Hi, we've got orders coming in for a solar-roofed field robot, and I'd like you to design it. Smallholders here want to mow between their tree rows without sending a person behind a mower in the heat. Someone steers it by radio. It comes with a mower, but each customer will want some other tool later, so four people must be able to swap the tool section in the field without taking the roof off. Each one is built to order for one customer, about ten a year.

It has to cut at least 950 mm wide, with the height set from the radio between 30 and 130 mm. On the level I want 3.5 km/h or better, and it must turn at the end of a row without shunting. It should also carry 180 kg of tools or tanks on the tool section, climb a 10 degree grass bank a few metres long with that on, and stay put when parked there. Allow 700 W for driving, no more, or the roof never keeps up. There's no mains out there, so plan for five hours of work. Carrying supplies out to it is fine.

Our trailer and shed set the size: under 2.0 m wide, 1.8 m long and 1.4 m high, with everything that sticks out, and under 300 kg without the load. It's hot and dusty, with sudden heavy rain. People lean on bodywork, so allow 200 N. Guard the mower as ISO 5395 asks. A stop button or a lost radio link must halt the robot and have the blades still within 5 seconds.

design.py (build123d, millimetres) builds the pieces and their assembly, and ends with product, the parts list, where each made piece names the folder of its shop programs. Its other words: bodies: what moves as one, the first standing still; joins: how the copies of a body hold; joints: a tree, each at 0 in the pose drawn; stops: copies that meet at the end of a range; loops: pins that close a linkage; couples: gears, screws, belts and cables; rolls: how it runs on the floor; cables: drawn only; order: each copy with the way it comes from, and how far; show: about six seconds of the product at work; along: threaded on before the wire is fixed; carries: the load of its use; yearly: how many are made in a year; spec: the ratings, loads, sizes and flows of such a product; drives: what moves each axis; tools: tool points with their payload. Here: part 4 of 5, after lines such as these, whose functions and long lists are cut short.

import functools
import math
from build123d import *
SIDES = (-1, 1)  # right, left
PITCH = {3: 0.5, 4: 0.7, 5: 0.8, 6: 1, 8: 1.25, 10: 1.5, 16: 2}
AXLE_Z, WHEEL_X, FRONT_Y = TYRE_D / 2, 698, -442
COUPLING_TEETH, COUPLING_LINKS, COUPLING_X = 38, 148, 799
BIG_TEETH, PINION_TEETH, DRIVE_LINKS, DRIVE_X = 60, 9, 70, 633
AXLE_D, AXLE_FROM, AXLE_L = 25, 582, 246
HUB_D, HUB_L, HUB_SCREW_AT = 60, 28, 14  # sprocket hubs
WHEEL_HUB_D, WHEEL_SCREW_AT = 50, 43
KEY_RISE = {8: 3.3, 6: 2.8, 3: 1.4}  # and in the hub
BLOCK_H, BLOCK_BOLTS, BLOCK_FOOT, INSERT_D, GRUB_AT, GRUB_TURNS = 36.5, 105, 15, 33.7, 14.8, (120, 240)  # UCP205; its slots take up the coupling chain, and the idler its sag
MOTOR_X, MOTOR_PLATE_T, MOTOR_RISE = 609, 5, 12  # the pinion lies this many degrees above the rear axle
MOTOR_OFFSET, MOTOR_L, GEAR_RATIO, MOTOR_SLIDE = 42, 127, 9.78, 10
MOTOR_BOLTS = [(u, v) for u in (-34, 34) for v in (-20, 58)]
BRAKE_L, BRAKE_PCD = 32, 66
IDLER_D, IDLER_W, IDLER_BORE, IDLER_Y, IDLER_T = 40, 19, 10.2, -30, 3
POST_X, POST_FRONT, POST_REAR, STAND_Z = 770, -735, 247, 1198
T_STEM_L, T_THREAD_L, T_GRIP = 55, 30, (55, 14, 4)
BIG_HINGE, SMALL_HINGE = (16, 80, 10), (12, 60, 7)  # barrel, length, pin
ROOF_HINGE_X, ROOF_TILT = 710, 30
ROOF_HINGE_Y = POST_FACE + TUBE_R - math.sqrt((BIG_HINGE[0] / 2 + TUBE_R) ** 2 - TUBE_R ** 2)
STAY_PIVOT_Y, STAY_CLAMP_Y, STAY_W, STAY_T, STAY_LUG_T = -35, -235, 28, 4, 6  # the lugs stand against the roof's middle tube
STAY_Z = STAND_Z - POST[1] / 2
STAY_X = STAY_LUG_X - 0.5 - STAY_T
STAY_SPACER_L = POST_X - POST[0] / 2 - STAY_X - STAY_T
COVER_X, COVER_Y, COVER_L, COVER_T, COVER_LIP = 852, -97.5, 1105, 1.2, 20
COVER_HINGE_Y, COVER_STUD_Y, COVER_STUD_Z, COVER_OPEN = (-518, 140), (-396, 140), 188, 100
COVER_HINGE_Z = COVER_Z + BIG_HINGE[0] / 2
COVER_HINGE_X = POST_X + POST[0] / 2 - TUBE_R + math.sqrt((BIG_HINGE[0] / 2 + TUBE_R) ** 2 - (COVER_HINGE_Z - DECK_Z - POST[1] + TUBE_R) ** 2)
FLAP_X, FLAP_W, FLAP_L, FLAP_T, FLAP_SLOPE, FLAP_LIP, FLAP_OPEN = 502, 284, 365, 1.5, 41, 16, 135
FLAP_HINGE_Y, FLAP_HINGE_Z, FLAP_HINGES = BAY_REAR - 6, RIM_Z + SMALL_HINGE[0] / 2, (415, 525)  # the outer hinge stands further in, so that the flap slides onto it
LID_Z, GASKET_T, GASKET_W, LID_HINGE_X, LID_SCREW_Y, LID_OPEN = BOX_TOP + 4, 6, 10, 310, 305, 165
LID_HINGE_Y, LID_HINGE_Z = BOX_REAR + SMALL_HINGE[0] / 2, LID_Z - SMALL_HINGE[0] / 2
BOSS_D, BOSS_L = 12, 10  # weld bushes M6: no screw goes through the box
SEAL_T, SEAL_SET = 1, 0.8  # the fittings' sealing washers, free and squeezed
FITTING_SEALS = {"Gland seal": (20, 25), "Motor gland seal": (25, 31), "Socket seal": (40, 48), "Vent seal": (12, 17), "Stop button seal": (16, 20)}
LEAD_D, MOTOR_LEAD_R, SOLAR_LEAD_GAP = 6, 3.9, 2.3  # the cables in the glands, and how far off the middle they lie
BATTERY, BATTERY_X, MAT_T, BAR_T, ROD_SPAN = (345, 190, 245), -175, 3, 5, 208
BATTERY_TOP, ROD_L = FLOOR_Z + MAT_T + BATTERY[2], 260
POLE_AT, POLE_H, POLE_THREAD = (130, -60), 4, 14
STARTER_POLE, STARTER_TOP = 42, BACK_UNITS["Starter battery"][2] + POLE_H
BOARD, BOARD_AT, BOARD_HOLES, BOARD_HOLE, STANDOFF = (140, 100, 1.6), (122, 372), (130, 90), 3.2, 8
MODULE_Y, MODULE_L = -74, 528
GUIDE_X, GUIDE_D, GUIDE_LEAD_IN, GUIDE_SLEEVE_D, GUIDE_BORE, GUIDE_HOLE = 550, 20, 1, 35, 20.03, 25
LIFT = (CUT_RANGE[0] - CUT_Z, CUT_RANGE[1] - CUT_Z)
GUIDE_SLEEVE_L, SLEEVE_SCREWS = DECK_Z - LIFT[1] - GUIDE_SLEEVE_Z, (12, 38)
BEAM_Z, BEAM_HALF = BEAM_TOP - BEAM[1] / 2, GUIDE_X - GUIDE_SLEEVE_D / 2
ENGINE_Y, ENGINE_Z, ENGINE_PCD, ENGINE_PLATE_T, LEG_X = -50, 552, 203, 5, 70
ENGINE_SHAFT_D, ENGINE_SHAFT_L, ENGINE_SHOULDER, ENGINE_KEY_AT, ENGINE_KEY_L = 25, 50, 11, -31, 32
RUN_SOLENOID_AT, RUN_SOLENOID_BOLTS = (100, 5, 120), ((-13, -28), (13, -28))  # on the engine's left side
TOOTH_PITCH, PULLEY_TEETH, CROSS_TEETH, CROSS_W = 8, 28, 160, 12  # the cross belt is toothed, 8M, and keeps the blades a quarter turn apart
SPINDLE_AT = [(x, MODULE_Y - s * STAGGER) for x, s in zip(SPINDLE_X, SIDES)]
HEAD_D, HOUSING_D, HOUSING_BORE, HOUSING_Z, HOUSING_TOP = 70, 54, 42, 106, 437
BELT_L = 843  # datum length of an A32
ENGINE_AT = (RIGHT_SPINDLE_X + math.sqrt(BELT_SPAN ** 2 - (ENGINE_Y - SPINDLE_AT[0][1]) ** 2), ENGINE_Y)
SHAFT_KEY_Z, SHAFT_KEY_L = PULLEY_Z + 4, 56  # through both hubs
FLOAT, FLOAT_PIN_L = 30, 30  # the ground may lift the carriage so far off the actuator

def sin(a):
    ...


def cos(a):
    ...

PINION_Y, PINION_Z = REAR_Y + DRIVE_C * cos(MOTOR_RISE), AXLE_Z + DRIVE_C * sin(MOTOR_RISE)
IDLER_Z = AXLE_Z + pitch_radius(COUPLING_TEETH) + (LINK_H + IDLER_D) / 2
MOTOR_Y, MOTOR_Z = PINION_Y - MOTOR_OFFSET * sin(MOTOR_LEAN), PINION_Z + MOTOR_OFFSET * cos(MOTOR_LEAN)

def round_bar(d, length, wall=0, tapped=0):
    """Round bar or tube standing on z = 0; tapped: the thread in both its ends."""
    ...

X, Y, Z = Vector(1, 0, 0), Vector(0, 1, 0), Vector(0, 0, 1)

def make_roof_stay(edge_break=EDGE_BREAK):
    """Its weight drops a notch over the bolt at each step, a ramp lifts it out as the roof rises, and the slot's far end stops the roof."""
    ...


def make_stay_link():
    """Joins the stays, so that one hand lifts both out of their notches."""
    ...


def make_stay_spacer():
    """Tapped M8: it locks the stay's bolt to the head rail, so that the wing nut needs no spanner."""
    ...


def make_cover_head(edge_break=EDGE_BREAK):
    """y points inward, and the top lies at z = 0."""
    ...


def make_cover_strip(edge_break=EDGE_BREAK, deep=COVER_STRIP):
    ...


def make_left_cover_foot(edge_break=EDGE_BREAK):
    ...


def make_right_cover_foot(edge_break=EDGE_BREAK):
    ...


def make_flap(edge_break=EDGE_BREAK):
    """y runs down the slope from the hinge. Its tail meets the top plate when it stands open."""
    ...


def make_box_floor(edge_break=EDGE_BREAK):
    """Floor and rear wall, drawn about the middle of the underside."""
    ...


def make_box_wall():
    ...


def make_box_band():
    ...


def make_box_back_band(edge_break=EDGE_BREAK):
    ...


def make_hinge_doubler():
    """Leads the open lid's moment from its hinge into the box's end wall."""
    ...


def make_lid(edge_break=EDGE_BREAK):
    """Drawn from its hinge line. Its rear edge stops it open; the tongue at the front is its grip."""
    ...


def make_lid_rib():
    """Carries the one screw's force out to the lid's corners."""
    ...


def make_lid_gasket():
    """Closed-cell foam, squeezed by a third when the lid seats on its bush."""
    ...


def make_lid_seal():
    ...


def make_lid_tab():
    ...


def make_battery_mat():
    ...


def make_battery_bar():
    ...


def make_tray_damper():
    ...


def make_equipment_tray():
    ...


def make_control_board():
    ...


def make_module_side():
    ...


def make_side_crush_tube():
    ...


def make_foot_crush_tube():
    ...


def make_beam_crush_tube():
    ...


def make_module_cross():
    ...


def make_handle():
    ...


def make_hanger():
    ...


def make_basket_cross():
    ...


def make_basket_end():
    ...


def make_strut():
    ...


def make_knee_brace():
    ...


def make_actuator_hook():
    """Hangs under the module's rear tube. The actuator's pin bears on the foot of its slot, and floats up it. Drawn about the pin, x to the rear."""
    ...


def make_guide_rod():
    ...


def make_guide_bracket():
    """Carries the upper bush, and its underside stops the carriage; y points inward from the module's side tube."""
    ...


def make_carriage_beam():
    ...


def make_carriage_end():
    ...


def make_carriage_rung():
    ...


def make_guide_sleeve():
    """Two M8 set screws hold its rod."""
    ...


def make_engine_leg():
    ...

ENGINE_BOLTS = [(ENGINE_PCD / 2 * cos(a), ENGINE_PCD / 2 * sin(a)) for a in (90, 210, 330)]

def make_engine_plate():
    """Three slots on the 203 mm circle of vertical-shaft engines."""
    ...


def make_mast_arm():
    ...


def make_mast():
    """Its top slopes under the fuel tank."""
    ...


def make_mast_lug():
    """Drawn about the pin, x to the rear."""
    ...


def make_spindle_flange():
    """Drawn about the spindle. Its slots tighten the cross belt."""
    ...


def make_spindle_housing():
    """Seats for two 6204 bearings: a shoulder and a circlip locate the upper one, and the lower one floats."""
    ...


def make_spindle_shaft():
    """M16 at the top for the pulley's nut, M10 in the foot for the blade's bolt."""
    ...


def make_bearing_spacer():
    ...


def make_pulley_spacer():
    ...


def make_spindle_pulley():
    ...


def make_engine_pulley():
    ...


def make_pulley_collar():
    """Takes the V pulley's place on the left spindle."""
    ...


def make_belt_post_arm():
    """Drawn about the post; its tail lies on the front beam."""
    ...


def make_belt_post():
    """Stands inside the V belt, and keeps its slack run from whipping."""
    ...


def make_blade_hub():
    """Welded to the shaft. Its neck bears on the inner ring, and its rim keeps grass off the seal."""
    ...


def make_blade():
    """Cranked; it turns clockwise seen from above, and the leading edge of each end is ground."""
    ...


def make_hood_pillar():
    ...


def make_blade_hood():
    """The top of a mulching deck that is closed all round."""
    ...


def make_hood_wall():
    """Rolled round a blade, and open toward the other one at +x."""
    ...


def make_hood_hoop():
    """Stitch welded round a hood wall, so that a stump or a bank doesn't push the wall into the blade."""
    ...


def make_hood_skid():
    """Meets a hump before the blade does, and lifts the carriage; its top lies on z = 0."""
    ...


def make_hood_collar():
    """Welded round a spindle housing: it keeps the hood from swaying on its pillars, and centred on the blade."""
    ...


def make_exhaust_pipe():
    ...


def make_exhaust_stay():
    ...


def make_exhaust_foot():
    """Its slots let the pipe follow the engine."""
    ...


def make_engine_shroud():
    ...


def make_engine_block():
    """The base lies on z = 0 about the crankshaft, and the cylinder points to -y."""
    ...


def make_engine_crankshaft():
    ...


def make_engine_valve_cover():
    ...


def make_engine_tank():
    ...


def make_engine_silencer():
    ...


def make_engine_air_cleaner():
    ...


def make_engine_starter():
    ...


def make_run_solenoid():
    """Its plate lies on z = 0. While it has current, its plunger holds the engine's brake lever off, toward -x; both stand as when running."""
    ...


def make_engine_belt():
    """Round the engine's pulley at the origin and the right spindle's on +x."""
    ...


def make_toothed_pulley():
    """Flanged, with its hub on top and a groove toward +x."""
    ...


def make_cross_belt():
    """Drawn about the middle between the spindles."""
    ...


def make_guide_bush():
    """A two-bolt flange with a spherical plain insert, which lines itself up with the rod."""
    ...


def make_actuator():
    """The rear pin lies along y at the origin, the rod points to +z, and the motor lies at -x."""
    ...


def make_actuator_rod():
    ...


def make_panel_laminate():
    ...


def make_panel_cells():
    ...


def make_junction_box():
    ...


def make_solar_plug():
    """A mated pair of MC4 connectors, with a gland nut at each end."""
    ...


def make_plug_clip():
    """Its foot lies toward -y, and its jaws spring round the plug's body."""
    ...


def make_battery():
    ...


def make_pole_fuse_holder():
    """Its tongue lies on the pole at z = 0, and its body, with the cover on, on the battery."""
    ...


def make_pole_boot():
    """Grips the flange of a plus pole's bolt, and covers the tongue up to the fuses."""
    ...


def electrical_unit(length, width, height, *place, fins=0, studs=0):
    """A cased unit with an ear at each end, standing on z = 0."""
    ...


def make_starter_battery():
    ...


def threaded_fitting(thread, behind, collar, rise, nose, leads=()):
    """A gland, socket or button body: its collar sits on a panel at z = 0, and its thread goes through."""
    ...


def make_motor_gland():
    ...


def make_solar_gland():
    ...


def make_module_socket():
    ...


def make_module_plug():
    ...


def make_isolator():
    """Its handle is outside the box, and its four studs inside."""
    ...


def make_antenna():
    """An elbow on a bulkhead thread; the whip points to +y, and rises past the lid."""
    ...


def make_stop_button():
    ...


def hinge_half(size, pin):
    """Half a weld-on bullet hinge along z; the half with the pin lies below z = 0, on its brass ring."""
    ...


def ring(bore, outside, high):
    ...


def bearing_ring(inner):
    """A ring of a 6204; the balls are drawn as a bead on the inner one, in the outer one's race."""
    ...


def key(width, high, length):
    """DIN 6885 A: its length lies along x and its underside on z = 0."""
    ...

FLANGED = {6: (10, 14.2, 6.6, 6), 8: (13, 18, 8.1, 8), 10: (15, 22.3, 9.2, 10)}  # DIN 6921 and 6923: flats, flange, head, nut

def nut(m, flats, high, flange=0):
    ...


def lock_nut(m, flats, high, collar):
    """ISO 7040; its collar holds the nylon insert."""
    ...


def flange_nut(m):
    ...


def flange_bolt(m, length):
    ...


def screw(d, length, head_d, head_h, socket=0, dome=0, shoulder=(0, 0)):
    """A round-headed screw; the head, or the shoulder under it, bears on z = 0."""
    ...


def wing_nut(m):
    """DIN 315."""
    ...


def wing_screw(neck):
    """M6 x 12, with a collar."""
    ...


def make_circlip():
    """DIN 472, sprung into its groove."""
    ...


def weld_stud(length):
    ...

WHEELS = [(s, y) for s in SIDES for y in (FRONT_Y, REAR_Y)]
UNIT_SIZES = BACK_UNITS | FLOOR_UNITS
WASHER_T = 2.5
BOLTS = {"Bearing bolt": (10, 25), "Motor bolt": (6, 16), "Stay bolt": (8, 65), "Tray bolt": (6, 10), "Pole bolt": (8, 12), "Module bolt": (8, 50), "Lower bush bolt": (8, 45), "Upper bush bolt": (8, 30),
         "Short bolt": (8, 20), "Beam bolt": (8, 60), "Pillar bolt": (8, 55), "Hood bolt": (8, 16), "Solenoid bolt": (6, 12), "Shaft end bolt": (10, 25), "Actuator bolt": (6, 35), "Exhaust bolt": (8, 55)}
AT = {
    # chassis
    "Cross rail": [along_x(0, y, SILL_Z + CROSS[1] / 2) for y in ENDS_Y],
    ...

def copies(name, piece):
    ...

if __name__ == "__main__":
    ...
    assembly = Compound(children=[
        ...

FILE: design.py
        *copies("Roof stay", make_roof_stay()),  # Roof stay
        *copies("Stay link", make_stay_link()),  # Stay link
        *copies("Stay screw", screw(6, 8, 13, 5.5, 4, shoulder=(8, 5))),  # Stay screw
        *copies("Stay spacer", make_stay_spacer()),  # Stay spacer
        *copies("Stay bolt", flange_bolt(*BOLTS["Stay bolt"])),  # Stay bolt
        *copies("Stay wing nut", wing_nut(8)),  # Stay wing nut
        *copies("Panel laminate", make_panel_laminate()),  # Panel laminate
        *copies("Panel cells", make_panel_cells()),  # Panel cells
        *copies("Junction box", make_junction_box()),  # Junction box
        *copies("Panel screw", screw(4.2, 9.5, 8, 3.4, 2.5, 1.8)),  # Panel screw
        *copies("Panel side screw", screw(4.2, 32, 8, 3.4, 2.5, 1.8)),  # Panel side screw
        *copies("Solar plug", make_solar_plug()),  # Solar plug
        *copies("Plug clip", make_plug_clip()),  # Plug clip
        *copies("Cover head", make_cover_head()),  # Cover head
        *copies("Cover strip", make_cover_strip()),  # Cover strip
        *copies("Right cover foot", make_right_cover_foot()),  # Right cover foot
        *copies("Left cover foot", make_left_cover_foot()),  # Left cover foot
        *copies("Cover hinge pin", hinge_half(BIG_HINGE, True)),  # Cover hinge pin
        *copies("Cover hinge socket", hinge_half(BIG_HINGE, False)),  # Cover hinge socket
        *copies("Cover nut", flange_nut(6)),  # Cover nut
        *copies("Flap", make_flap()),  # Flap
        *copies("Flap nut", flange_nut(6)),  # Flap nut
        *copies("Small hinge pin", hinge_half(SMALL_HINGE, True)),  # Small hinge pin
        *copies("Small hinge socket", hinge_half(SMALL_HINGE, False)),  # Small hinge socket
        *copies("Box floor", make_box_floor()),  # Box floor
        *copies("Box wall", make_box_wall()),  # Box wall
        *copies("Box band", make_box_band()),  # Box band
        *copies("Box back band", make_box_back_band()),  # Box back band
        *copies("Hinge doubler", make_hinge_doubler()),  # Hinge doubler
        *copies("Lid tab", make_lid_tab()),  # Lid tab
        *copies("Weld bush", ring(6, BOSS_D, BOSS_L)),  # Weld bush
        *copies("Lid", make_lid()),  # Lid
        *copies("Lid rib", make_lid_rib()),  # Lid rib
        *copies("Lid seal", make_lid_seal()),  # Lid seal
        *copies("Lid gasket", make_lid_gasket()),  # Lid gasket
        *copies("Lid screw", wing_screw(32)),  # Lid screw
        *copies("Battery mat", make_battery_mat()),  # Battery mat
        *copies("Battery", make_battery()),  # Battery
        *copies("Battery bar", make_battery_bar()),  # Battery bar
        *copies("Battery rod", screw(6, ROD_L, 0, 0)),  # Battery rod
        *copies("Battery nut", flange_nut(6)),  # Battery nut
        *copies("Pole fuse holder", make_pole_fuse_holder()),  # Pole fuse holder
        *copies("Starter fuse holder", make_pole_fuse_holder()),  # Starter fuse holder
        *copies("Pole bolt", flange_bolt(*BOLTS["Pole bolt"])),  # Pole bolt
        *copies("Pole boot", make_pole_boot()),  # Pole boot
        *copies("Tray stud", weld_stud(20)),  # Tray stud
        *copies("Tray damper", make_tray_damper()),  # Tray damper
        *copies("Equipment tray", make_equipment_tray()),  # Equipment tray
        *copies("Tray bolt", flange_bolt(*BOLTS["Tray bolt"])),  # Tray bolt
        *copies("Tray nut", flange_nut(6)),  # Tray nut
        *copies("Charge controller", electrical_unit(*UNIT_SIZES["Charge controller"], fins=12)),  # Charge controller
        *copies("Starter battery", make_starter_battery()),  # Starter battery
        *copies("Converter", electrical_unit(*UNIT_SIZES["Converter"], fins=6)),  # Converter
        *copies("Computer", electrical_unit(*UNIT_SIZES["Computer"], fins=7)),  # Computer
        *copies("Receiver", electrical_unit(*UNIT_SIZES["Receiver"])),  # Receiver
        *copies("Contactor", electrical_unit(*UNIT_SIZES["Contactor"], studs=2)),  # Contactor
        *copies("Fuse block", electrical_unit(*UNIT_SIZES["Fuse block"], studs=5)),  # Fuse block
        *copies("Motor driver", electrical_unit(*UNIT_SIZES["Motor driver"], fins=7)),  # Motor driver
        *copies("Unit screw", screw(4.2, 9.5, 8, 3.4, 2.5, 1.8)),  # Unit screw
        *copies("Board standoff", ring(3, 4.2, STANDOFF)),  # Board standoff
        *copies("Control board", make_control_board()),  # Control board
        *copies("Board screw", screw(3, 6, 5.6, 2.4, 2, 1.2)),  # Board screw
        *copies("Motor gland", make_motor_gland()),  # Motor gland
        *copies("Motor gland seal", ring(*FITTING_SEALS["Motor gland seal"], SEAL_T)),  # Motor gland seal
        *copies("Motor gland nut", nut(25, 32, 6)),  # Motor gland nut
        *copies("Solar gland", make_solar_gland()),  # Solar gland
        *copies("Gland seal", ring(*FITTING_SEALS["Gland seal"], SEAL_T)),  # Gland seal
        *copies("Module socket", make_module_socket()),  # Module socket
        *copies("Socket seal", ring(*FITTING_SEALS["Socket seal"], SEAL_T)),  # Socket seal
        *copies("Module plug", make_module_plug()),  # Module plug
        *copies("Isolator", make_isolator()),  # Isolator
        *copies("Gland nut", nut(20, 26, 6)),  # Gland nut
        *copies("Socket nut", nut(40, 50, 7)),  # Socket nut
        *copies("Box vent", threaded_fitting(12, 8, 17, 9, 15)),  # Box vent
        *copies("Antenna", make_antenna()),  # Antenna
        *copies("Vent seal", ring(*FITTING_SEALS["Vent seal"], SEAL_T)),  # Vent seal
        *copies("Vent nut", nut(12, 17, 5)),  # Vent nut
        *copies("Stop button", make_stop_button()),  # Stop button
        *copies("Stop button seal", ring(*FITTING_SEALS["Stop button seal"], SEAL_T)),  # Stop button seal
        *copies("Stop button nut", nut(16, 19, 4)),  # Stop button nut
        *copies("Module side", make_module_side()),  # Module side
        *copies("Side crush tube", make_side_crush_tube()),  # Side crush tube
        *copies("Foot crush tube", make_foot_crush_tube()),  # Foot crush tube
        *copies("Module cross", make_module_cross()),  # Module cross
        *copies("Handle", make_handle()),  # Handle
        *copies("Hanger", make_hanger()),  # Hanger
        *copies("Strut", make_strut()),  # Strut
        *copies("Knee brace", make_knee_brace()),  # Knee brace
        *copies("Basket end", make_basket_end()),  # Basket end
        *copies("Basket cross", make_basket_cross()),  # Basket cross
        *copies("Actuator hook", make_actuator_hook()),  # Actuator hook
        *copies("Guide rod", make_guide_rod()),  # Guide rod
        *copies("Guide bracket", make_guide_bracket()),  # Guide bracket
        *copies("Lower bush bolt", flange_bolt(*BOLTS["Lower bush bolt"])),  # Lower bush bolt
        *copies("Upper bush bolt", flange_bolt(*BOLTS["Upper bush bolt"])),  # Upper bush bolt
        *copies("Bush nut", flange_nut(8)),  # Bush nut
        *copies("Short bolt", flange_bolt(*BOLTS["Short bolt"])),  # Short bolt
        *copies("Module bolt", flange_bolt(*BOLTS["Module bolt"])),  # Module bolt
        *copies("Module nut", flange_nut(8)),  # Module nut
        *copies("Carriage beam", make_carriage_beam()),  # Carriage beam
        *copies("Carriage end", make_carriage_end()),  # Carriage end
        *copies("Carriage rung", make_carriage_rung()),  # Carriage rung
        *copies("Beam crush tube", make_beam_crush_tube()),  # Beam crush tube
        *copies("Guide sleeve", make_guide_sleeve()),  # Guide sleeve
        *copies("Guide bush", make_guide_bush()),  # Guide bush
        *copies("Rod set screw", screw(8, 8, 0, 0, 4)),  # Rod set screw
        *copies("Engine leg", make_engine_leg()),  # Engine leg
        *copies("Engine plate", make_engine_plate()),  # Engine plate
        *copies("Mast arm", make_mast_arm()),  # Mast arm
        *copies("Mast", make_mast()),  # Mast
        *copies("Mast lug", make_mast_lug()),  # Mast lug
        *copies("Actuator", make_actuator()),  # Actuator
        *copies("Actuator rod", make_actuator_rod()),  # Actuator rod
        *copies("Actuator bolt", flange_bolt(*BOLTS["Actuator bolt"])),  # Actuator bolt
        *copies("Actuator nut", flange_nut(6)),  # Actuator nut
        *copies("Float pin", screw(5, 9.5, 10, 4.5, 3, shoulder=(6, FLOAT_PIN_L))),  # Float pin
        *copies("Float nut", lock_nut(5, 8, 4.4, 1.6)),  # Float nut
        *copies("Spindle flange", make_spindle_flange()),  # Spindle flange
        *copies("Spindle housing", make_spindle_housing()),  # Spindle housing
        *copies("Hood collar", make_hood_collar()),  # Hood collar
        *copies("Bearing outer ring", bearing_ring(False)),  # Bearing outer ring
        *copies("Bearing inner ring", bearing_ring(True)),  # Bearing inner ring
        *copies("Circlip", make_circlip()),  # Circlip
        *copies("Bearing spacer", make_bearing_spacer()),  # Bearing spacer
        *copies("Spindle shaft", make_spindle_shaft()),  # Spindle shaft
        *copies("Pulley key", key(6, 6, SHAFT_KEY_L)),  # Pulley key
        *copies("Pulley spacer", make_pulley_spacer()),  # Pulley spacer
        *copies("Toothed pulley", make_toothed_pulley()),  # Toothed pulley
        *copies("Spindle pulley", make_spindle_pulley()),  # Spindle pulley
        *copies("Pulley collar", make_pulley_collar()),  # Pulley collar
        *copies("Spindle washer", ring(17, 30, 3)),  # Spindle washer
        *copies("Spindle nut", lock_nut(16, 24, 14.8, 4.8)),  # Spindle nut
        *copies("Blade hub", make_blade_hub()),  # Blade hub
        *copies("Drive pin", round_bar(8, 16)),  # Drive pin
        *copies("Blade", make_blade()),  # Blade
        *copies("Shaft end washer", ring(10.5, 30, WASHER_T)),  # Shaft end washer
        *copies("Shaft end bolt", flange_bolt(*BOLTS["Shaft end bolt"])),  # Shaft end bolt
        *copies("Beam bolt", flange_bolt(*BOLTS["Beam bolt"])),  # Beam bolt
        *copies("Beam nut", flange_nut(8)),  # Beam nut
        *copies("Pillar bolt", flange_bolt(*BOLTS["Pillar bolt"])),  # Pillar bolt
        *copies("Hood pillar", make_hood_pillar()),  # Hood pillar
        *copies("Blade hood", make_blade_hood()),  # Blade hood
        *copies("Hood wall", make_hood_wall()),  # Hood wall
        *copies("Hood hoop", make_hood_hoop()),  # Hood hoop
        *copies("Hood skid", make_hood_skid()),  # Hood skid
        *copies("Hood bolt", flange_bolt(*BOLTS["Hood bolt"])),  # Hood bolt
        *copies("Hood nut", flange_nut(8)),  # Hood nut
        *copies("Engine block", make_engine_block()),  # Engine block
        *copies("Engine shroud", make_engine_shroud()),  # Engine shroud
        *copies("Engine valve cover", make_engine_valve_cover()),  # Engine valve cover
        *copies("Engine tank", make_engine_tank()),  # Engine tank
        *copies("Engine silencer", make_engine_silencer()),  # Engine silencer
        *copies("Engine air cleaner", make_engine_air_cleaner()),  # Engine air cleaner
        *copies("Engine starter", make_engine_starter()),  # Engine starter
        *copies("Engine crankshaft", make_engine_crankshaft()),  # Engine crankshaft
        *copies("Engine key", key(8, 7, ENGINE_KEY_L)),  # Engine key
        *copies("Engine pulley", make_engine_pulley()),  # Engine pulley
        *copies("Run solenoid", make_run_solenoid()),  # Run solenoid
        *copies("Solenoid bolt", flange_bolt(*BOLTS["Solenoid bolt"])),  # Solenoid bolt
        *copies("Engine belt", make_engine_belt()),  # Engine belt
        *copies("Cross belt", make_cross_belt()),  # Cross belt
        *copies("Belt post arm", make_belt_post_arm()),  # Belt post arm
        *copies("Belt post", make_belt_post()),  # Belt post
        *copies("Exhaust pipe", make_exhaust_pipe()),  # Exhaust pipe
        *copies("Exhaust stay", make_exhaust_stay()),  # Exhaust stay
        *copies("Exhaust foot", make_exhaust_foot()),  # Exhaust foot
        *copies("Exhaust bolt", flange_bolt(*BOLTS["Exhaust bolt"])),  # Exhaust bolt
        *copies("Exhaust nut", flange_nut(8)),  # Exhaust nut
    ])


# ---------------------------------------------------------------- the product

def every(*names):
    return [f"{name}-{k + 1}" for name in names for k in range(len(AT[name]))]


def pick(name, *numbers):
    return [f"{name}-{k}" for k in numbers]


def share(name, k, of=2):
    """The k-th of so many equal shares of a piece's copies: those of one side, wheel or spindle."""
    n = len(AT[name]) // of
    return every(name)[k * n:(k + 1) * n]


def listed(these):
    return every(these) if isinstance(these, str) else these


def each(these, those, how="weld"):
    """Joins two lists in step; each copy of the shorter one takes its share of the longer."""
    a, b = listed(these), listed(those)
    n = max(len(a), len(b))
    return [[a[k * len(a) // n], b[k * len(b) // n], how] for k in range(n)]


def across(these, those, how="weld"):
    return [[a, b, how] for a in listed(these) for b in listed(those)]


def put(these, way, travel=1500, **more):
    return {"put": listed(these), "from": list(way), "travel": travel, **more}


def by_side(name, travel, way=1):
    """Each side's copies come from outside (1) or from the middle (-1)."""
    return [put(share(name, k), X * s * way, travel) for k, s in enumerate(SIDES)]


def from_inside(these, reach, *onward):
    """Each copy comes along these moves, and last from the middle outward."""
    return [{"put": [c], "path": [[-math.copysign(reach, place_of(c).position.X), 0, 0], *map(list, onward)]} for c in listed(these)]


def place_of(copy):
    name, _, number = copy.rpartition("-")
    return AT[name][int(number) - 1]


def axial(these, travel):
    """Each copy comes along its own z axis, as a screw or a nut does."""
    return [put([c], Plane(place_of(c)).z_dir, travel) for c in listed(these)]


def group(name, steps, **way):
    return [{"group": name, "steps": steps}, {"put": [f"@{name}"], **way}]


def coming(way, travel):
    return {"from": list(way), "travel": travel}


def thread(d, start, end, male=False, pitch=None):
    return {"male": male, "d": d, "pitch": pitch or PITCH[d], "from": list(start), "to": list(end)}


def made(names, material, finish):
    return {name: {"folder": name.lower().replace(" ", "_"), "material": material, "finish": finish} for name in names}


def bought(name, material, finish, grams, *threads):
    return {"bought": name, "material": material, "finish": finish, "grams": grams, **({"threads": list(threads)} if threads else {})}


def flange_nuts(m, *names):
    return {name: bought(f"serrated flange nut M{m}, class 8, zinc plated, DIN 6923", "steel, class 8", "zinc steel", round(m ** 3 / 65, 1), thread(m, (0, 0, 0), (0, 0, FLANGED[m][3]))) for name in names}


def parallel_key(w, h, length):
    return bought(f"parallel key DIN6885 A {w} x {h} x {length}, steel C45", "steel C45", "bright steel", round(w * h * length * 0.0073, 1))


def hinge_parts(name, size, finish):
    sold, grams = f"weld-on bullet hinge {size[0]} x {size[1]}", size[0] ** 2 * size[1] * 0.003
    return {f"{name} pin": bought(sold, STEEL, GREY, round(1.25 * grams)), f"{name} socket": bought(sold, STEEL, finish, round(0.75 * grams))}


def hub_threads(d, z):
    return [thread(6, (d / 2, 0, z), (AXLE_D / 2 + KEY_RISE[8], 0, z)), thread(6, (0, d / 2, z), (0, AXLE_D / 2, z))]


STEEL, GREY, RED = "mild steel S235", "#66727c paint", "#b01e26 paint"
ENGINE_SOLD = "vertical-shaft petrol engine 196 cc, 6 hp, governed at 3000 rpm, shaft 25 x 50, 12 V electric and recoil start, spring-applied flywheel brake with ignition cut-out"
MOTOR_SOLD = "brushed DC motor 24 V 350 W, 3000 rpm rated and 3850 free, with spur gearbox 9.78:1, 9 tooth 08B sprocket and tail shaft"
WHEEL_SOLD, BLOCK_SOLD = "pneumatic wheel 3.50-8, 6 ply, 380 x 90, keyed bore 25, 250 kg", "pillow block UCP205 for a 25 mm shaft, its inner ring tapped for two M6 grub screws"
BRAKE_SOLD, ACTUATOR_SOLD = "spring-applied brake 1.5 N m, 24 V 15 W, bore 10, 76 x 32, with latching hand release", "electric linear actuator 24 V 1.5 A, 1500 N, 6 mm/s, stroke 150, self-locking, with adjustable end switches"
PANEL_SOLD, SOCKET_SOLD = "semi-flexible solar panel 250 W 20.5 V, 1732 x 748, with junction box", "circular panel socket and locking plug M40, 2 x 80 A and 5 x 5 A, with a sealing insert for three cables of 7 to 8 mm, IP67"

PIECES = {
    **made(["Cross rail", "Inner sill", "Outer sill", "Lower tie", "Bearing pad", "Upright", "Outer upright", "Top rail", "End tube", "Bay channel", "Apron lip", "Top plate", "Fender", "Fender cheek", "Fender rib", "Motor plate", "Motor gusset",
            "Flap bar", "Idler bracket", "Latch bracket", "Module lug", "Post", "Base rail", "Head rail", "Head beam", "Post tab", "Post sleeve", "Accessory bar", "T screw grip",
            "Roof edge", "Roof side", "Roof middle", "Roof rib", "Stay lug", "Roof keeper", "Roof catch", "Roof stay", "Stay link", "Flap", "Box floor", "Box wall", "Box band", "Box back band", "Hinge doubler", "Lid tab", "Lid", "Lid rib", "Battery bar",
            "Module side", "Module cross", "Handle", "Hanger", "Strut", "Knee brace", "Basket end", "Basket cross", "Actuator hook", "Guide bracket", "Carriage beam", "Carriage end",
            "Carriage rung", "Guide sleeve", "Engine leg", "Engine plate", "Mast arm", "Mast", "Mast lug", "Belt post arm",
            "Side crush tube", "Foot crush tube", "Beam crush tube"], STEEL, GREY),
    **made(["T screw stem"], "structural steel S355", GREY),
    **made(["Spindle flange", "Spindle housing", "Hood collar", "Blade hood", "Hood wall", "Hood hoop", "Hood skid"], STEEL, "#30373d paint"),
    **made(["Cover head", "Cover strip", "Right cover foot", "Left cover foot"], "steel DC01", RED),
    **made(["Module shim", "Stay spacer", "Hood pillar", "Bearing spacer", "Pulley spacer", "Belt post", "Blade hub"], STEEL, "zinc steel"),
    **made(["Equipment tray"], "aluminium 5052-H32", "aluminium"),
    **made(["Axle", "Spindle shaft"], "steel C45", "zinc steel"),
    **made(["Guide rod"], "hardened shaft steel", "chrome"),
    **made(["Spindle pulley", "Engine pulley"], "cast iron", "#96473c paint"),
    **made(["Pulley collar"], STEEL, RED),
    **made(["Blade"], "wear steel 450 HB", "black paint"),
    **made(["Exhaust pipe", "Exhaust stay", "Exhaust foot"], "stainless steel 304", "stainless steel"),
    **made(["Idler roller"], "acetal (POM)", "black plastic"),
    **made(["Battery mat", "Tray damper", "Lid seal"], "rubber EPDM", "black rubber"),
    **made(["Lid gasket"], "foam", "black rubber"),
    **made(["Control board"], "FR4", "green"),
    "Tyre": bought(WHEEL_SOLD, "rubber", "black rubber", 1900),
    "Rim": bought(WHEEL_SOLD, "aluminium A356", "#b4b2ac paint", 1400, *hub_threads(WHEEL_HUB_D, WHEEL_SCREW_AT)),
    "Pillow block": bought(BLOCK_SOLD, "cast iron", "#2c3a3c paint", 715),
    "Pillow insert": bought(BLOCK_SOLD, "bearing steel 100Cr6", "bright steel", 86,
                            *[thread(6, (INSERT_D / 2 * cos(a), INSERT_D / 2 * sin(a), GRUB_AT), (AXLE_D / 2 * cos(a), AXLE_D / 2 * sin(a), GRUB_AT)) for a in GRUB_TURNS]),
    "Coupling sprocket": bought(f"sprocket 08B-1, {COUPLING_TEETH} teeth, bore 25, keyway 8", "steel C45", "steel", 1350, *hub_threads(HUB_D, HUB_SCREW_AT)),
    "Drive sprocket": bought(f"sprocket 08B-1, {BIG_TEETH} teeth, bore 25, keyway 8", "steel C45", "steel", 2950, *hub_threads(HUB_D, HUB_SCREW_AT)),
    **{f"{name} chain": bought(f"roller chain 08B-1, simplex, {n} pitches", "steel", "steel", round(n * 8.9)) for name, n in (("Coupling", COUPLING_LINKS), ("Drive", DRIVE_LINKS))},
    "Gearmotor": bought(MOTOR_SOLD, "steel", "black paint", 2150, *[thread(6, (u, v, 0), (u, v, -13)) for u, v in MOTOR_BOLTS],
                        *[thread(4, (BRAKE_PCD / 2 * cos(a), MOTOR_OFFSET + BRAKE_PCD / 2 * sin(a), -MOTOR_L), (BRAKE_PCD / 2 * cos(a), MOTOR_OFFSET + BRAKE_PCD / 2 * sin(a), 10 - MOTOR_L), pitch=0.7) for a in (90, 210, 330)]),
    "Gearmotor output": bought(MOTOR_SOLD, "steel", "steel", 350),
    "Gearmotor rotor": bought(MOTOR_SOLD, "steel", "steel", 1000),
    "Brake": bought(BRAKE_SOLD, STEEL, "zinc steel", 640),
    "Brake disc": bought(BRAKE_SOLD, "steel", "black", 53),
    "Panel laminate": bought(PANEL_SOLD, "PET", "#c8ccc8 plastic", 3500),
    "Panel cells": bought(PANEL_SOLD, "glass", "#2b303c plastic", 600),
    "Junction box": bought(PANEL_SOLD, "PC", "black plastic", 120),

    "Battery": bought("LiFePO4 battery 25.6 V 100 Ah with protection board and thermistor, M8 terminals", "ABS", "black plastic", 21000,
                      *[thread(8, (s * POLE_AT[0], POLE_AT[1], BATTERY[2] + POLE_H), (s * POLE_AT[0], POLE_AT[1], BATTERY[2] + POLE_H - POLE_THREAD)) for s in SIDES]),
    "Starter battery": bought("LiFePO4 starter battery 12.8 V 4 Ah, 240 A for 5 s, with protection board and thermistor, M8 terminals, in a screw-down holder", "ABS", "black plastic", 800,
                              *[thread(8, (s * STARTER_POLE, 0, STARTER_TOP), (s * STARTER_POLE, 0, STARTER_TOP - POLE_THREAD)) for s in SIDES]),
    **{name: bought(f"battery terminal fuse holder M8, 32 V, with cover and fuses 80 A and {second} A", "PA6-GF30", "red plastic", 90) for name, second in (("Pole fuse holder", 40), ("Starter fuse holder", 7.5))},
    "Pole boot": bought("insulating boot for an M8 battery terminal", "rubber EPDM", "red rubber", 8),
    "Charge controller": bought("MPPT solar charge controller 100 V 30 A, for 24 V", "aluminium", "#2a62a8 paint", 1300),
    "Converter": bought("DC-DC battery charger 24 V to 14.4 V, 5 A", "aluminium", "aluminium", 200),
    "Computer": bought("single-board computer in a finned case, 9 to 36 V, 15 W", "aluminium", "black paint", 220),
    "Receiver": bought("radio receiver 2.4 GHz, 6 channels, 5 V, with failsafe and antenna socket", "ABS", "black plastic", 15),
    "Antenna": bought("elbow whip antenna 2.4 GHz, bulkhead M12 x 1.5, IP67, with coaxial lead", "PC", "black plastic", 25, thread(12, (0, 0, 0), (0, 0, -10), True, 1.5)),
    "Isolator": bought("two-pole battery isolator switch 48 V 100 A, panel mount M40 x 1.5, IP67", "PA6-GF30", "red plastic", 190, thread(40, (0, 0, 0), (0, 0, -14), True, 1.5)),
    "Contactor": bought("DC contactor 100 A, coil 24 V 6 W, with a 47 ohm precharge resistor and a bypass diode across its contact", "PA6-GF30", "black plastic", 390),
    "Fuse block": bought("fuse block 32 V with fuses 5 A, 5 A and 2 A, and minus bar", "PA6-GF30", "black plastic", 180),
    "Motor driver": bought("two-channel brushed motor driver 24 V, 2 x 32 A, 64 A peak, regenerative, with adjustable current limit and I2t protection for the motors", "aluminium", "black paint", 125),
    **{name: bought(f"nylon cable gland M{m} x 1.5 with a sealing insert for {n} x {LEAD_D} mm, IP68", "PA6", "black plastic", grams, thread(m, (0, 0, 0), (0, 0, -9), True, 1.5))
       for name, m, n, grams in (("Motor gland", 25, 3, 20), ("Solar gland", 20, 2, 13))},
    **{name: bought(f"locknut M{m} x 1.5, nylon", "PA6", "black plastic", grams, thread(m, (0, 0, 0), (0, 0, high), pitch=1.5))
       for name, m, high, grams in (("Vent nut", 12, 5, 1), ("Gland nut", 20, 6, 2), ("Motor gland nut", 25, 6, 3), ("Socket nut", 40, 7, 8))},
    "Module socket": bought(SOCKET_SOLD, "PA6", "black plastic", 90, thread(40, (0, 0, 0), (0, 0, -14), True, 1.5), thread(40, (0, 0, 5.5), (0, 0, 14), True, 1)),
    "Module plug": bought(SOCKET_SOLD, "PA6", "black plastic", 100, thread(40, (0, 0, 0), (0, 0, 8.5), pitch=1)),
    "Solar plug": bought("solar connector pair MC4, 30 A, for 4 mm2 cable, IP67", "PC", "black plastic", 20),
    "Plug clip": {**bought("self-adhesive spring clip for 14 mm, UV-proof nylon", "PA6", "black plastic", 1.2), "flexible": True},
    "Box vent": bought("membrane vent M12 x 1.5, IP67", "PA6", "black plastic", 3, thread(12, (0, 0, 0), (0, 0, -8), True, 1.5)),
    "Stop button": bought("emergency stop button 16 mm, twist release, 2 NC, 5 A at 24 V, IP65", "PA6", "red plastic", 16, thread(16, (0, 0, 0), (0, 0, -10), True, 1)),
    "Stop button nut": bought("panel nut M16 x 1", "PA6", "grey plastic", 1.5, thread(16, (0, 0, 0), (0, 0, 4), pitch=1)),
    **{name: bought(f"flat sealing washer {bore} x {outside} x {SEAL_T}, EPDM", "rubber EPDM", "black rubber", round((outside ** 2 - bore ** 2) * SEAL_T * 0.001, 2)) for name, (bore, outside) in FITTING_SEALS.items()},
    "Engine block": bought(ENGINE_SOLD, "aluminium A380", "aluminium", 8250, *[thread(8, (x, y, 0), (x, y, 20)) for x, y in ENGINE_BOLTS],
                           *[thread(6, Vector(RUN_SOLENOID_AT) + (0, y, z), Vector(RUN_SOLENOID_AT) + (-14, y, z)) for y, z in RUN_SOLENOID_BOLTS]),
    "Engine crankshaft": bought(ENGINE_SOLD, "steel", "steel", 1550, thread(10, (0, 0, -ENGINE_SHAFT_L), (0, 0, 25 - ENGINE_SHAFT_L))),
    "Engine shroud": bought(ENGINE_SOLD, "PP", "#44484c plastic", 900),
    "Engine valve cover": bought(ENGINE_SOLD, "steel", "zinc steel", 150),
    "Engine tank": bought(ENGINE_SOLD, "HDPE", "#25282b plastic", 1100),
    "Engine silencer": bought(ENGINE_SOLD, "steel", "black paint", 800),
    "Engine air cleaner": bought(ENGINE_SOLD, "PP", "black plastic", 350),
    "Engine starter": bought(ENGINE_SOLD, "steel", "zinc steel", 1000),
    "Run solenoid": bought("engine run solenoid 24 V, 3 A to pull and 0.4 A to hold, 60 N, stroke 20, spring return", "steel", "zinc steel", 400),
    "Engine belt": {**bought(f"wrapped V-belt A32, 13 x 8, aramid cord, datum length {BELT_L}", "rubber", "black rubber", 85), "flexible": True},
    "Cross belt": {**bought(f"timing belt 8M, {CROSS_W} wide, carbon cord, endless, {CROSS_TEETH * TOOTH_PITCH} long, {CROSS_TEETH} teeth", "rubber", "black rubber", 70), "flexible": True},
    "Toothed pulley": bought(f"timing pulley 8M, {PULLEY_TEETH} teeth, {CROSS_W} mm belt, flanged, bore 20, keyway 6", "steel C45", "steel", 620),
    "Actuator": bought(ACTUATOR_SOLD, "aluminium", "aluminium", 773),
    "Actuator rod": bought(ACTUATOR_SOLD, "stainless steel", "chrome", 338),
    "Guide bush": bought("two-bolt flange bearing with a self-aligning dry plastic insert, bore 20, bolts 65 apart, 5500 N", "PA6-GF30", "black plastic", 40),
    "Float pin": bought(f"shoulder screw 6 x {FLOAT_PIN_L}, M5, ISO 7379, 12.9", "alloy steel 12.9", "blackened steel", 10.4, thread(5, (0, 0, -2.4), (0, 0, -9.5), True)),
    "Circlip": {**bought("bore circlip DIN 472 47 x 1.75, groove 49.5 x 1.85", "spring steel", "blackened spring steel", 6.5), "flexible": True},
    **{f"Bearing {name} ring": bought("sealed ball bearing 6204-2RS C3, 20 x 47 x 14", "bearing steel 100Cr6", "bright steel", grams) for name, grams in (("outer", 74), ("inner", 34))},
    **hinge_parts("Roof hinge", BIG_HINGE, GREY), **hinge_parts("Cover hinge", BIG_HINGE, RED), **hinge_parts("Small hinge", SMALL_HINGE, GREY),
    **{name: bought(f"serrated hex flange bolt M{m} x {n}, class 8.8, zinc plated, DIN 6921", "steel, class 8.8", "zinc steel", round(m * m * (n + 2.8 * m) * 0.0062, 1), thread(m, (0, 0, -2 * PITCH[m]), (0, 0, -n), True)) for name, (m, n) in BOLTS.items()},
    **flange_nuts(6, "Battery nut", "Tray nut", "Actuator nut", "Cover nut", "Flap nut"), **flange_nuts(8, "Idler nut", "Module nut", "Bush nut", "Beam nut", "Hood nut", "Exhaust nut"),
    **{name: bought(f"weld stud M6 x {n}, ISO 13918 PT, steel 4.8", STEEL, "steel", round(0.18 * n, 1), thread(6, (0, 0, 1), (0, 0, n), True)) for name, n in (("Flap stud", 20), ("Tray stud", 20), ("Cover stud", 40))},
    "Stay wing nut": bought("wing nut M8 with a nylon insert, zinc plated", "steel", "zinc steel", 17, thread(8, (0, 0, 0), (0, 0, 10.4))),
    "Sleeve nut": bought("hexagon weld nut M8, DIN 929, plain", STEEL, GREY, 5, thread(8, (0, 0, 0), (0, 0, 6.5))),
    "Weld bush": bought(f"round weld nut M6, {BOSS_D} x {BOSS_L}, plain", STEEL, GREY, 7, thread(6, (0, 0, 0), (0, 0, BOSS_L))),
    "Lid screw": bought("wing screw M6 x 12 with a long neck", "steel", "zinc steel", 23, thread(6, (0, 0, -2), (0, 0, -12), True)),
    "Roof screw": bought("wing screw M6 x 12 with a collar", "steel", "zinc steel", 12, thread(6, (0, 0, -2), (0, 0, -12), True)),
    "Idler screw": bought("shoulder screw 10 x 20, M8, ISO 7379, 12.9", "alloy steel 12.9", "blackened steel", 26.6, thread(8, (0, 0, -2.8), (0, 0, -13), True)),
    "Stay screw": bought("shoulder screw 8 x 5, M6 x 8, stainless", "stainless steel 304", "stainless steel", 9, thread(6, (0, 0, 0), (0, 0, -8), True)),
    "Shaft end washer": bought("large washer ISO 7093 M10 x 30", "steel", "zinc steel", 12),
    "Wheel key": parallel_key(8, 7, 50), "Sprocket key": parallel_key(8, 7, HUB_L), "Engine key": parallel_key(8, 7, ENGINE_KEY_L),
    "Pulley key": parallel_key(6, 6, SHAFT_KEY_L), "Brake key": parallel_key(3, 3, 10),
    **{name: {"bought": size} for name, size in {
        "Insert grub screw": "ISO4026 M6x5", "Wheel set screw": "ISO4026 M6x12", "Sprocket set screw": "ISO4026 M6x12", "Idler washer": "ISO7089 M8", "Brake screw": "ISO4762 M4x40",
        "Panel screw": "TAPPING 4.2x9.5", "Panel side screw": "TAPPING 4.2x32", "Unit screw": "TAPPING 4.2x9.5", "Battery rod": f"ROD M6x{ROD_L}", "Board standoff": "STANDOFF M3x8", "Board screw": "ISO7045 M3x6",
        "Spindle washer": "ISO7089 M16", "Spindle nut": "ISO7040 M16", "Drive pin": "ISO2338 8x16", "Rod set screw": "ISO4026 M8x8", "Float nut": "ISO7040 M5"}.items()},
}
PIECES["T screw stem"]["threads"] = [thread(8, (0, 0, 0), (0, 0, T_THREAD_L), True)]
PIECES["Stay spacer"]["threads"] = [thread(8, (0, 0, 0), (0, 0, STAY_SPACER_L))]
PIECES["Guide sleeve"]["threads"] = [thread(8, (GUIDE_SLEEVE_D / 2, 0, z), (GUIDE_D / 2, 0, z)) for z in SLEEVE_SCREWS]

# MIG welds, but for the cover strips (spot welds), the studs (capacitor discharge), the exhaust and the blade hubs (TIG); the box is welded tight all round
# Studs, weld nuts, and the hinges' pins and bores are masked for the powder coat; the hinges go together greased
# Set screws, shoulder screws, brake screws, battery rods and shaft end bolts go in with thread locker
INNER, OUTER = (1, 3), (2, 4)
SIDE_CRUSH, BEAM_CRUSH = every("Side crush tube"), every("Beam crush tube")
JOINS = [
    *across("Cross rail", "Inner sill"), *each("Lower tie", "Inner sill"), *each("Lower tie", "Outer sill"),
    *each(pick("Bearing pad", 1, 3, 5, 7), "Inner sill"), *each(pick("Bearing pad", 1, 5, 3, 7), "Cross rail"), *each(pick("Bearing pad", 2, 4, 6, 8), "Outer sill"),
    *each("Upright", "Inner sill"), *each(pick("Upright", 1, 3, 2, 4), "Cross rail"), *each("Outer upright", "Outer sill"), *each("Upright", pick("Top rail", *INNER)), *each("Outer upright", pick("Top rail", *OUTER)),
    *each("End tube", pick("Top rail", *INNER)), *each("End tube", pick("Top rail", *OUTER)), *each("Bay channel", "Cross rail"), *across("Bay channel", pick("Top rail", *INNER)),
    *each("Apron lip", ["Cross rail-1"]), *each("Top plate", "Top rail"), *each("Fender", pick("End tube", 1, 3)), *each("Fender", "Fender cheek"),
    *each("Fender", "Fender rib"), *each("Fender rib", pick("End tube", 1, 3)), *each("Motor gusset", "Motor plate"), *each("Motor gusset", ["Cross rail-2"]),
    *across("Motor plate", ["Cross rail-2", "Bay channel-2"]), *each("Motor plate", pick("Bearing pad", 3, 7)), *each("Flap bar", "Motor plate"), *each("Flap stud", "Flap bar"),
    *each("Idler bracket", "Outer sill"), *each("Latch bracket", "Outer sill"), *each("Cover stud", "Latch bracket"), *each("Module lug", "Top plate"),
    *each("Base rail", "Top plate"), *each("Post", "Base rail"), *each(pick("Post", 2, 4), "Top plate"), *each("Post", "Head rail"), *each(pick("Post", 1, 3, 2, 4), "Head beam"),
    *each("Post tab", pick("Post", 1, 3)), *each("Post sleeve", pick("Post", 1, 3)), *each("Sleeve nut", "Post sleeve"), *each("T screw grip", "T screw stem"),
    *each("Roof hinge pin", ["Head beam-1"]), *each("Cover hinge pin", "Base rail"), *each(pick("Small hinge pin", 1, 2, 3, 4), ["Bay channel-2"]), *each(pick("Small hinge pin", 5, 6), "Box back band"),
    *each("Box wall", "Box floor"), *each("Box band", "Box wall"), *each("Box back band", "Box floor"), *each("Box back band", "Box band"),
    *across("Box wall", ["Bay channel-2", "Cross rail-2"]), *each("Box floor", ["Cross rail-2"]), *each("Lid tab", "Box band"), *each("Tray stud", "Box floor"),
    *each("Weld bush", ["Box floor-1", "Box floor-1", "Box back band-1", "Lid tab-1", "Head beam-2", "Head beam-2"]), *across("Hinge doubler", ["Box back band-1", "Box band-1"]), *each("Roof keeper", ["Roof rib-4"]),
    *across("Roof edge", "Roof side"), *each("Roof middle", "Roof side"), *each("Roof rib", "Roof edge"), *each("Roof rib", "Roof middle"), *each("Stay lug", pick("Roof rib", 1, 4)), *each("Roof hinge socket", ["Roof edge-1"]),
    *each("Roof catch", pick("Roof rib", 6, 7)), *each("Stay link", "Roof stay"),
    *each("Cover head", "Cover strip"), *each("Cover strip", every("Right cover foot", "Left cover foot")), *each("Cover hinge socket", "Cover head"),
    *each(pick("Small hinge socket", 1, 2, 3, 4), "Flap"), *each(pick("Small hinge socket", 5, 6), "Lid"), *each("Lid rib", "Lid"), *each(every("Lid gasket", "Lid seal"), "Lid", "glue"),
    *across("Module side", "Module cross"), *each("Handle", "Module side"), *each("Hanger", ["Module cross-1"]), *each("Strut", ["Module cross-2"]), *each("Actuator hook", ["Module cross-2"]),
    *across("Basket end", "Basket cross"), *each(pick("Hanger", 1, 3), "Basket end"), *each(["Hanger-2"], ["Basket cross-1"]), *each(pick("Strut", 1, 4), "Basket end"),
    *each([*pick("Strut", 2, 3), "Knee brace-1"], ["Basket cross-2"]), *each("Knee brace", ["Strut-4"]),
    *across("Carriage beam", every("Carriage end", "Carriage rung")), *each("Guide sleeve", "Carriage end"), *each("Engine leg", "Carriage beam"), *each("Engine leg", "Engine plate"),
    *each("Mast arm", ["Carriage beam-2"]), *each("Mast", "Mast arm"), *each("Mast", "Engine plate"), *each("Mast lug", "Mast"), *each("Spindle flange", "Spindle housing"),
    *each("Hood collar", "Spindle housing"), *each("Hood wall", "Blade hood"), ["Hood wall-1", "Hood wall-2", "weld"], *each("Hood hoop", "Hood wall"), *each("Hood skid", "Hood wall"), *each("Belt post arm", ["Carriage beam-1"]),
    *each("Blade hub", "Spindle shaft"), *each("Exhaust stay", "Exhaust pipe"), *each("Exhaust stay", "Exhaust foot"),
    *each("Pole boot", pick("Pole bolt", 2, 4), "press"), *each(pick("Bearing outer ring", 2, 4), "Spindle housing", "press"), *each("Drive pin", "Blade hub", "press"), *each("Board standoff", "Equipment tray", "press"),
    *each(SIDE_CRUSH[:8], "Module side"), *each(SIDE_CRUSH[8:], "Head rail"), *each("Foot crush tube", "Basket end"), *each(BEAM_CRUSH[:-2], "Carriage beam"), *each(BEAM_CRUSH[-2:], "Carriage rung"),
    *each("Battery mat", "Box floor", "glue"), *each("Plug clip", pick("Panel laminate", 1, 1, 2), "glue"), *each("Solar plug", "Plug clip", "snap"),
    *each("Panel cells", "Panel laminate", "glue"), *each("Junction box", "Panel laminate", "glue"),  # laminated and potted by the panel's maker
]

SIDE_NAMES = ("right", "left")
WHEEL_NAMES = [f"{side} {end} wheel" for side in SIDE_NAMES for end in ("front", "rear")]


def wheel_set(k):
    """What turns with wheel k, without its bearings."""
    drive = [f"Drive sprocket-{k // 2 + 1}", f"Sprocket key-{k // 2 + 5}", *share("Sprocket set screw", k // 2 + 4, 6)] if k % 2 else []
    return [*[c for name in ("Axle", "Wheel key", "Tyre", "Rim", "Coupling sprocket", "Wheel set screw") for c in share(name, k, 4)], f"Sprocket key-{k + 1}", *share("Sprocket set screw", k, 6), *drive]


def shares(k, *names):
    return [c for name in names for c in share(name, k)]


ENGINE_PARTS = [name for name in AT if PIECES[name].get("bought") == ENGINE_SOLD]
ROOF_FRAME = ("Roof edge", "Roof side", "Roof middle", "Roof rib", "Stay lug", "Roof keeper", "Roof catch", "Roof hinge socket")
# What is set once and clamped (engine, spindles, idlers, motors, the bars in the front posts and their T screws) stands as part of its body
BODIES = {
    "chassis": ["Cross rail-1"],
    **{name: [*wheel_set(k), *share("Pillow insert", k, 4), *share("Insert grub screw", k, 4)] for k, name in enumerate(WHEEL_NAMES)},
    "carriage": every("Carriage beam", "Carriage end", "Carriage rung", "Beam crush tube", "Guide sleeve", "Guide rod", "Rod set screw", "Engine leg", "Engine plate", "Mast arm", "Mast", "Mast lug",
                      "Actuator", "Actuator bolt", "Actuator nut", "Spindle flange", "Spindle housing", "Bearing outer ring", "Circlip", "Beam bolt", "Beam nut", "Belt post arm", "Belt post", "Short bolt",
                      "Pillar bolt", "Hood pillar", "Hood collar", "Blade hood", "Hood wall", "Hood hoop", "Hood skid", "Hood bolt", "Hood nut", *ENGINE_PARTS[:-1], "Run solenoid", "Solenoid bolt", "Engine belt", "Cross belt",
                      "Exhaust pipe", "Exhaust stay", "Exhaust foot", "Exhaust bolt", "Exhaust nut"),
    "crankshaft": [*every("Engine crankshaft", "Engine key", "Engine pulley"), "Shaft end washer-3", "Shaft end bolt-3"],
    "roof": every(*ROOF_FRAME, "Stay screw", "Panel laminate", "Panel cells", "Junction box", "Panel screw", "Panel side screw", "Plug clip", "Solar plug"),
    "stays": every("Roof stay", "Stay link"),
    **{f"roof screw {k + 1}": [c] for k, c in enumerate(every("Roof screw"))},
    "lid": [*every("Lid", "Lid rib", "Lid gasket", "Lid seal"), *pick("Small hinge socket", 5, 6)],
    "lid screw": every("Lid screw"),
    **{f"cover nut {k + 1}": [c] for k, c in enumerate(every("Cover nut"))},
}


def hinge(name, on, at, axis, **more):
    return {"name": name, "type": "hinge", "on": on, "moves": name, "at": list(at), "axis": list(axis), **more}


def loose_screw(name, at, turns):
    return {"name": name, "type": "screw", "on": "chassis", "moves": name, "at": list(at.position), "axis": list(Plane(at).z_dir), "pitch": PITCH[6], "range": [0, 360 * turns], "comes_out": True}


COVER_TURNS, FLAP_TURNS, LID_TURNS = 40, 20, 14
ROOF_FREE = {f"roof screw {n}": 360 * LID_TURNS for n in (1, 2)}
JOINTS = [
    *[hinge(name, "chassis", (s * WHEEL_X, y, AXLE_Z), X) for name, (s, y) in zip(WHEEL_NAMES, WHEELS)],
    {"name": "cutting height", "type": "slide", "on": "chassis", "moves": "carriage", "at": [0, MODULE_Y, BEAM_Z], "axis": list(Z), "range": list(LIFT)},
    hinge("crankshaft", "carriage", (*ENGINE_AT, ENGINE_Z), -Z),
    # at 10, 20 and 30 degrees the stays' notches carry the roof, and the wing nuts keep them seated; holds_by names only the clamp
    hinge("roof", "chassis", (0, ROOF_HINGE_Y, STAND_Z), X, range=[0, ROOF_TILT], holds_by=["Stay wing nut-1", "Roof stay-1"], after=ROOF_FREE),
    hinge("stays", "roof", (0, STAY_PIVOT_Y, STAY_Z), X),
    *[loose_screw(name, at, LID_TURNS) for name, at in zip(ROOF_FREE, AT["Roof screw"])],
    hinge("lid", "chassis", (0, LID_HINGE_Y, LID_HINGE_Z), -X, range=[0, LID_OPEN], holds_by="hand", after={"lid screw": 360 * LID_TURNS}),
    loose_screw("lid screw", AT["Lid screw"][0], LID_TURNS),
    *[loose_screw(f"cover nut {k + 1}", at, COVER_TURNS) for k, at in enumerate(AT["Cover nut"])],
]
# The actuator's end switches are set half a millimetre short of the carriage's stops
STOPS = [{"joint": "cutting height", "at": LIFT[0], "between": ["Guide sleeve-1", "Guide bush-1"]}, {"joint": "cutting height", "at": LIFT[1], "between": ["Guide sleeve-1", "Guide bracket-1"]},
         {"joint": "roof", "at": 0, "between": ["Roof rib-5", "Head beam-2"]}, {"joint": "roof", "at": ROOF_TILT, "between": ["Roof stay-1", "Stay bolt-1"]},
         {"joint": "lid", "at": LID_OPEN, "between": ["Lid-1", "Box back band-1"]}]
# The belts run uncovered, and the chains are open at the ends of the covers and flaps
COUPLES = [{"follows": "right blade", "drive": "crankshaft", "between": ["Spindle pulley-1", "Engine pulley-1"], "belt": "Engine belt-1"},
           {"follows": "left blade", "drive": "right blade", "between": ["Toothed pulley-2", "Toothed pulley-1"], "belt": "Cross belt-1"}]
LOOPS = [{"between": ["stays", "chassis"], "type": "slot", "at": [s * STAY_X, STAY_CLAMP_Y, STAY_Z], "axis": list(X), "along": list(Y)} for s in SIDES]
ON_SPINDLE = ["Spindle pulley-1", "Pulley collar-1"]
for k, (s, side) in enumerate(zip(SIDES, SIDE_NAMES)):
    n = k + 1
    BODIES |= {
        f"{side} pinion": shares(k, "Gearmotor output"), f"{side} rotor": shares(k, "Gearmotor rotor", "Brake key", "Brake disc"), f"{side} idler": shares(k, "Idler roller"),
        f"{side} blade": [*shares(k, "Spindle shaft", "Bearing inner ring", "Bearing spacer", "Pulley key", "Pulley spacer", "Toothed pulley", "Spindle washer", "Spindle nut", "Blade hub", "Drive pin", "Blade"),
                          ON_SPINDLE[k], f"Shaft end washer-{n}", f"Shaft end bolt-{n}"],
        f"{side} cover": [*shares(k, "Cover head", "Cover strip", "Cover hinge socket"), f"{side.title()} cover foot-1"],
        f"{side} flap": [f"Flap-{n}", *share("Small hinge socket", k, 3)], f"{side} flap nut": shares(k, "Flap nut")}
    JOINTS += [
        hinge(f"{side} pinion", "chassis", (s * MOTOR_X, PINION_Y, PINION_Z), X), hinge(f"{side} rotor", "chassis", (s * MOTOR_X, MOTOR_Y, MOTOR_Z), X),
        hinge(f"{side} idler", "chassis", (s * COUPLING_X, IDLER_Y, IDLER_Z), X), hinge(f"{side} blade", "carriage", (*SPINDLE_AT[k], HOUSING_TOP), -Z),
        hinge(f"{side} cover", "chassis", (s * COVER_HINGE_X, COVER_Y, COVER_HINGE_Z), -s * Y, range=[0, COVER_OPEN], holds_by="hand", after={f"cover nut {2 * k + b}": 360 * COVER_TURNS for b in (1, 2)}),
        hinge(f"{side} flap", "chassis", (s * FLAP_X, FLAP_HINGE_Y, FLAP_HINGE_Z), X, range=[0, FLAP_OPEN], holds_by="hand", after={f"{side} flap nut": 360 * FLAP_TURNS}),
        loose_screw(f"{side} flap nut", AT["Flap nut"][k], FLAP_TURNS)]
    STOPS += [{"joint": f"{side} cover", "at": 0, "between": [f"{side.title()} cover foot-1", f"Latch bracket-{2 * n}"]}, {"joint": f"{side} cover", "at": COVER_OPEN, "between": [f"Cover head-{n}", f"Post-{2 * n}"]},
              {"joint": f"{side} flap", "at": 0, "between": [f"Flap-{n}", f"Flap bar-{n}"]}, {"joint": f"{side} flap", "at": FLAP_OPEN, "between": [f"Flap-{n}", f"Top plate-{n}"]}]
    COUPLES += [
        {"follows": f"{side} front wheel", "drive": f"{side} rear wheel", "between": pick("Coupling sprocket", 2 * n - 1, 2 * n), "belt": f"Coupling chain-{n}"},
        {"follows": f"{side} idler", "drive": f"{side} rear wheel", "between": [f"Idler roller-{n}", f"Coupling sprocket-{2 * n}"], "belt": f"Coupling chain-{n}", "crossed": True},
        {"follows": f"{side} pinion", "drive": f"{side} rear wheel", "between": [f"Gearmotor output-{n}", f"Drive sprocket-{n}"], "belt": f"Drive chain-{n}"},
        {"follows": f"{side} rotor", "drive": f"{side} pinion", "ratio": -GEAR_RATIO, "between": [f"Gearmotor rotor-{n}", f"Gearmotor output-{n}"], "unit": True}]

SLOPE_UP = Vector(0, sin(FLAP_SLOPE), cos(FLAP_SLOPE))
WELDING = [
    put(["Cross rail-1"], Z), put("Inner sill", Z), put(["Cross rail-2"], Y), put("Lower tie", Z), *by_side("Outer sill", 300), put("Bearing pad", -Z), put(every("Upright", "Outer upright"), Z), put("Top rail", Z), put("End tube", Z),
    put(["Bay channel-1"], -Y), put(["Bay channel-2"], Y), put("Apron lip", -Y), put("Idler bracket", Z, 40), put("Latch bracket", -Z), *axial("Cover stud", 60), put("Top plate", Z), put("Module lug", Z),
    *[step for k, side in enumerate(SIDE_NAMES) for step in group(f"{side} fender", [put(shares(k, "Fender"), Z), put(shares(k, "Fender cheek", "Fender rib"), Y)], **coming(-Y, 400))],
    put("Motor plate", Y), put("Motor gusset", Z), put("Flap bar", SLOPE_UP), put("Flap stud", SLOPE_UP), put(pick("Small hinge pin", 1, 2, 3, 4), Z),
    *group("box", [put("Box floor", Z), put([*every("Tray stud"), *pick("Weld bush", 1, 2)], Z), put("Box wall", Z), put("Box band", Z), put("Box back band", Y), put([*every("Hinge doubler"), "Weld bush-3"], Z, 100),
                   *group("lid tab", [put("Lid tab", Z), put(["Weld bush-4"], Z)], **coming(Z, 100)), put(pick("Small hinge pin", 5, 6), Y)], **coming(Y, 400)),
    put("Base rail", Z), put("Post", Z), put("Head rail", Z), *axial(SIDE_CRUSH[8:], 60), put("Head beam", Z), put(pick("Weld bush", 5, 6), Y),
    put("Post tab", -Y), put("Post sleeve", -Y), put("Sleeve nut", -Y), put("Roof hinge pin", -Y), put("Cover hinge pin", Z, 100)]


def axle_steps(k):
    out, n = X * WHEELS[k][0], k + 1
    steps = [put([f"Axle-{n}"], Z), put([f"Wheel key-{n}"], Z), put([f"Tyre-{n}", f"Rim-{n}"], out, 300), *axial(share("Wheel set screw", k, 4), 30)]
    if k % 2:
        steps += [put([f"Sprocket key-{k // 2 + 5}"], Z, 30), put([f"Drive sprocket-{k // 2 + 1}"], -out, 300), *axial(share("Sprocket set screw", k // 2 + 4, 6), 30)]
    for b, way in ((2 * n - 1, -out), (2 * n, out)):
        grubs = [{"put": [c], "path": [list(Plane(place_of(c)).z_dir * 6), list(way * -100)]} for c in share("Insert grub screw", b - 1, 8)]
        steps += group(f"bearing {b}", [put([f"Pillow block-{b}", f"Pillow insert-{b}"], Z), *grubs], **coming(way, 300))
    steps += [put([f"Sprocket key-{n}"], Z), put([f"Coupling sprocket-{n}"], out, 300), *axial(share("Sprocket set screw", k, 6), 30)]
    return group(f"axle {n}", steps, **coming(-Z, 600))
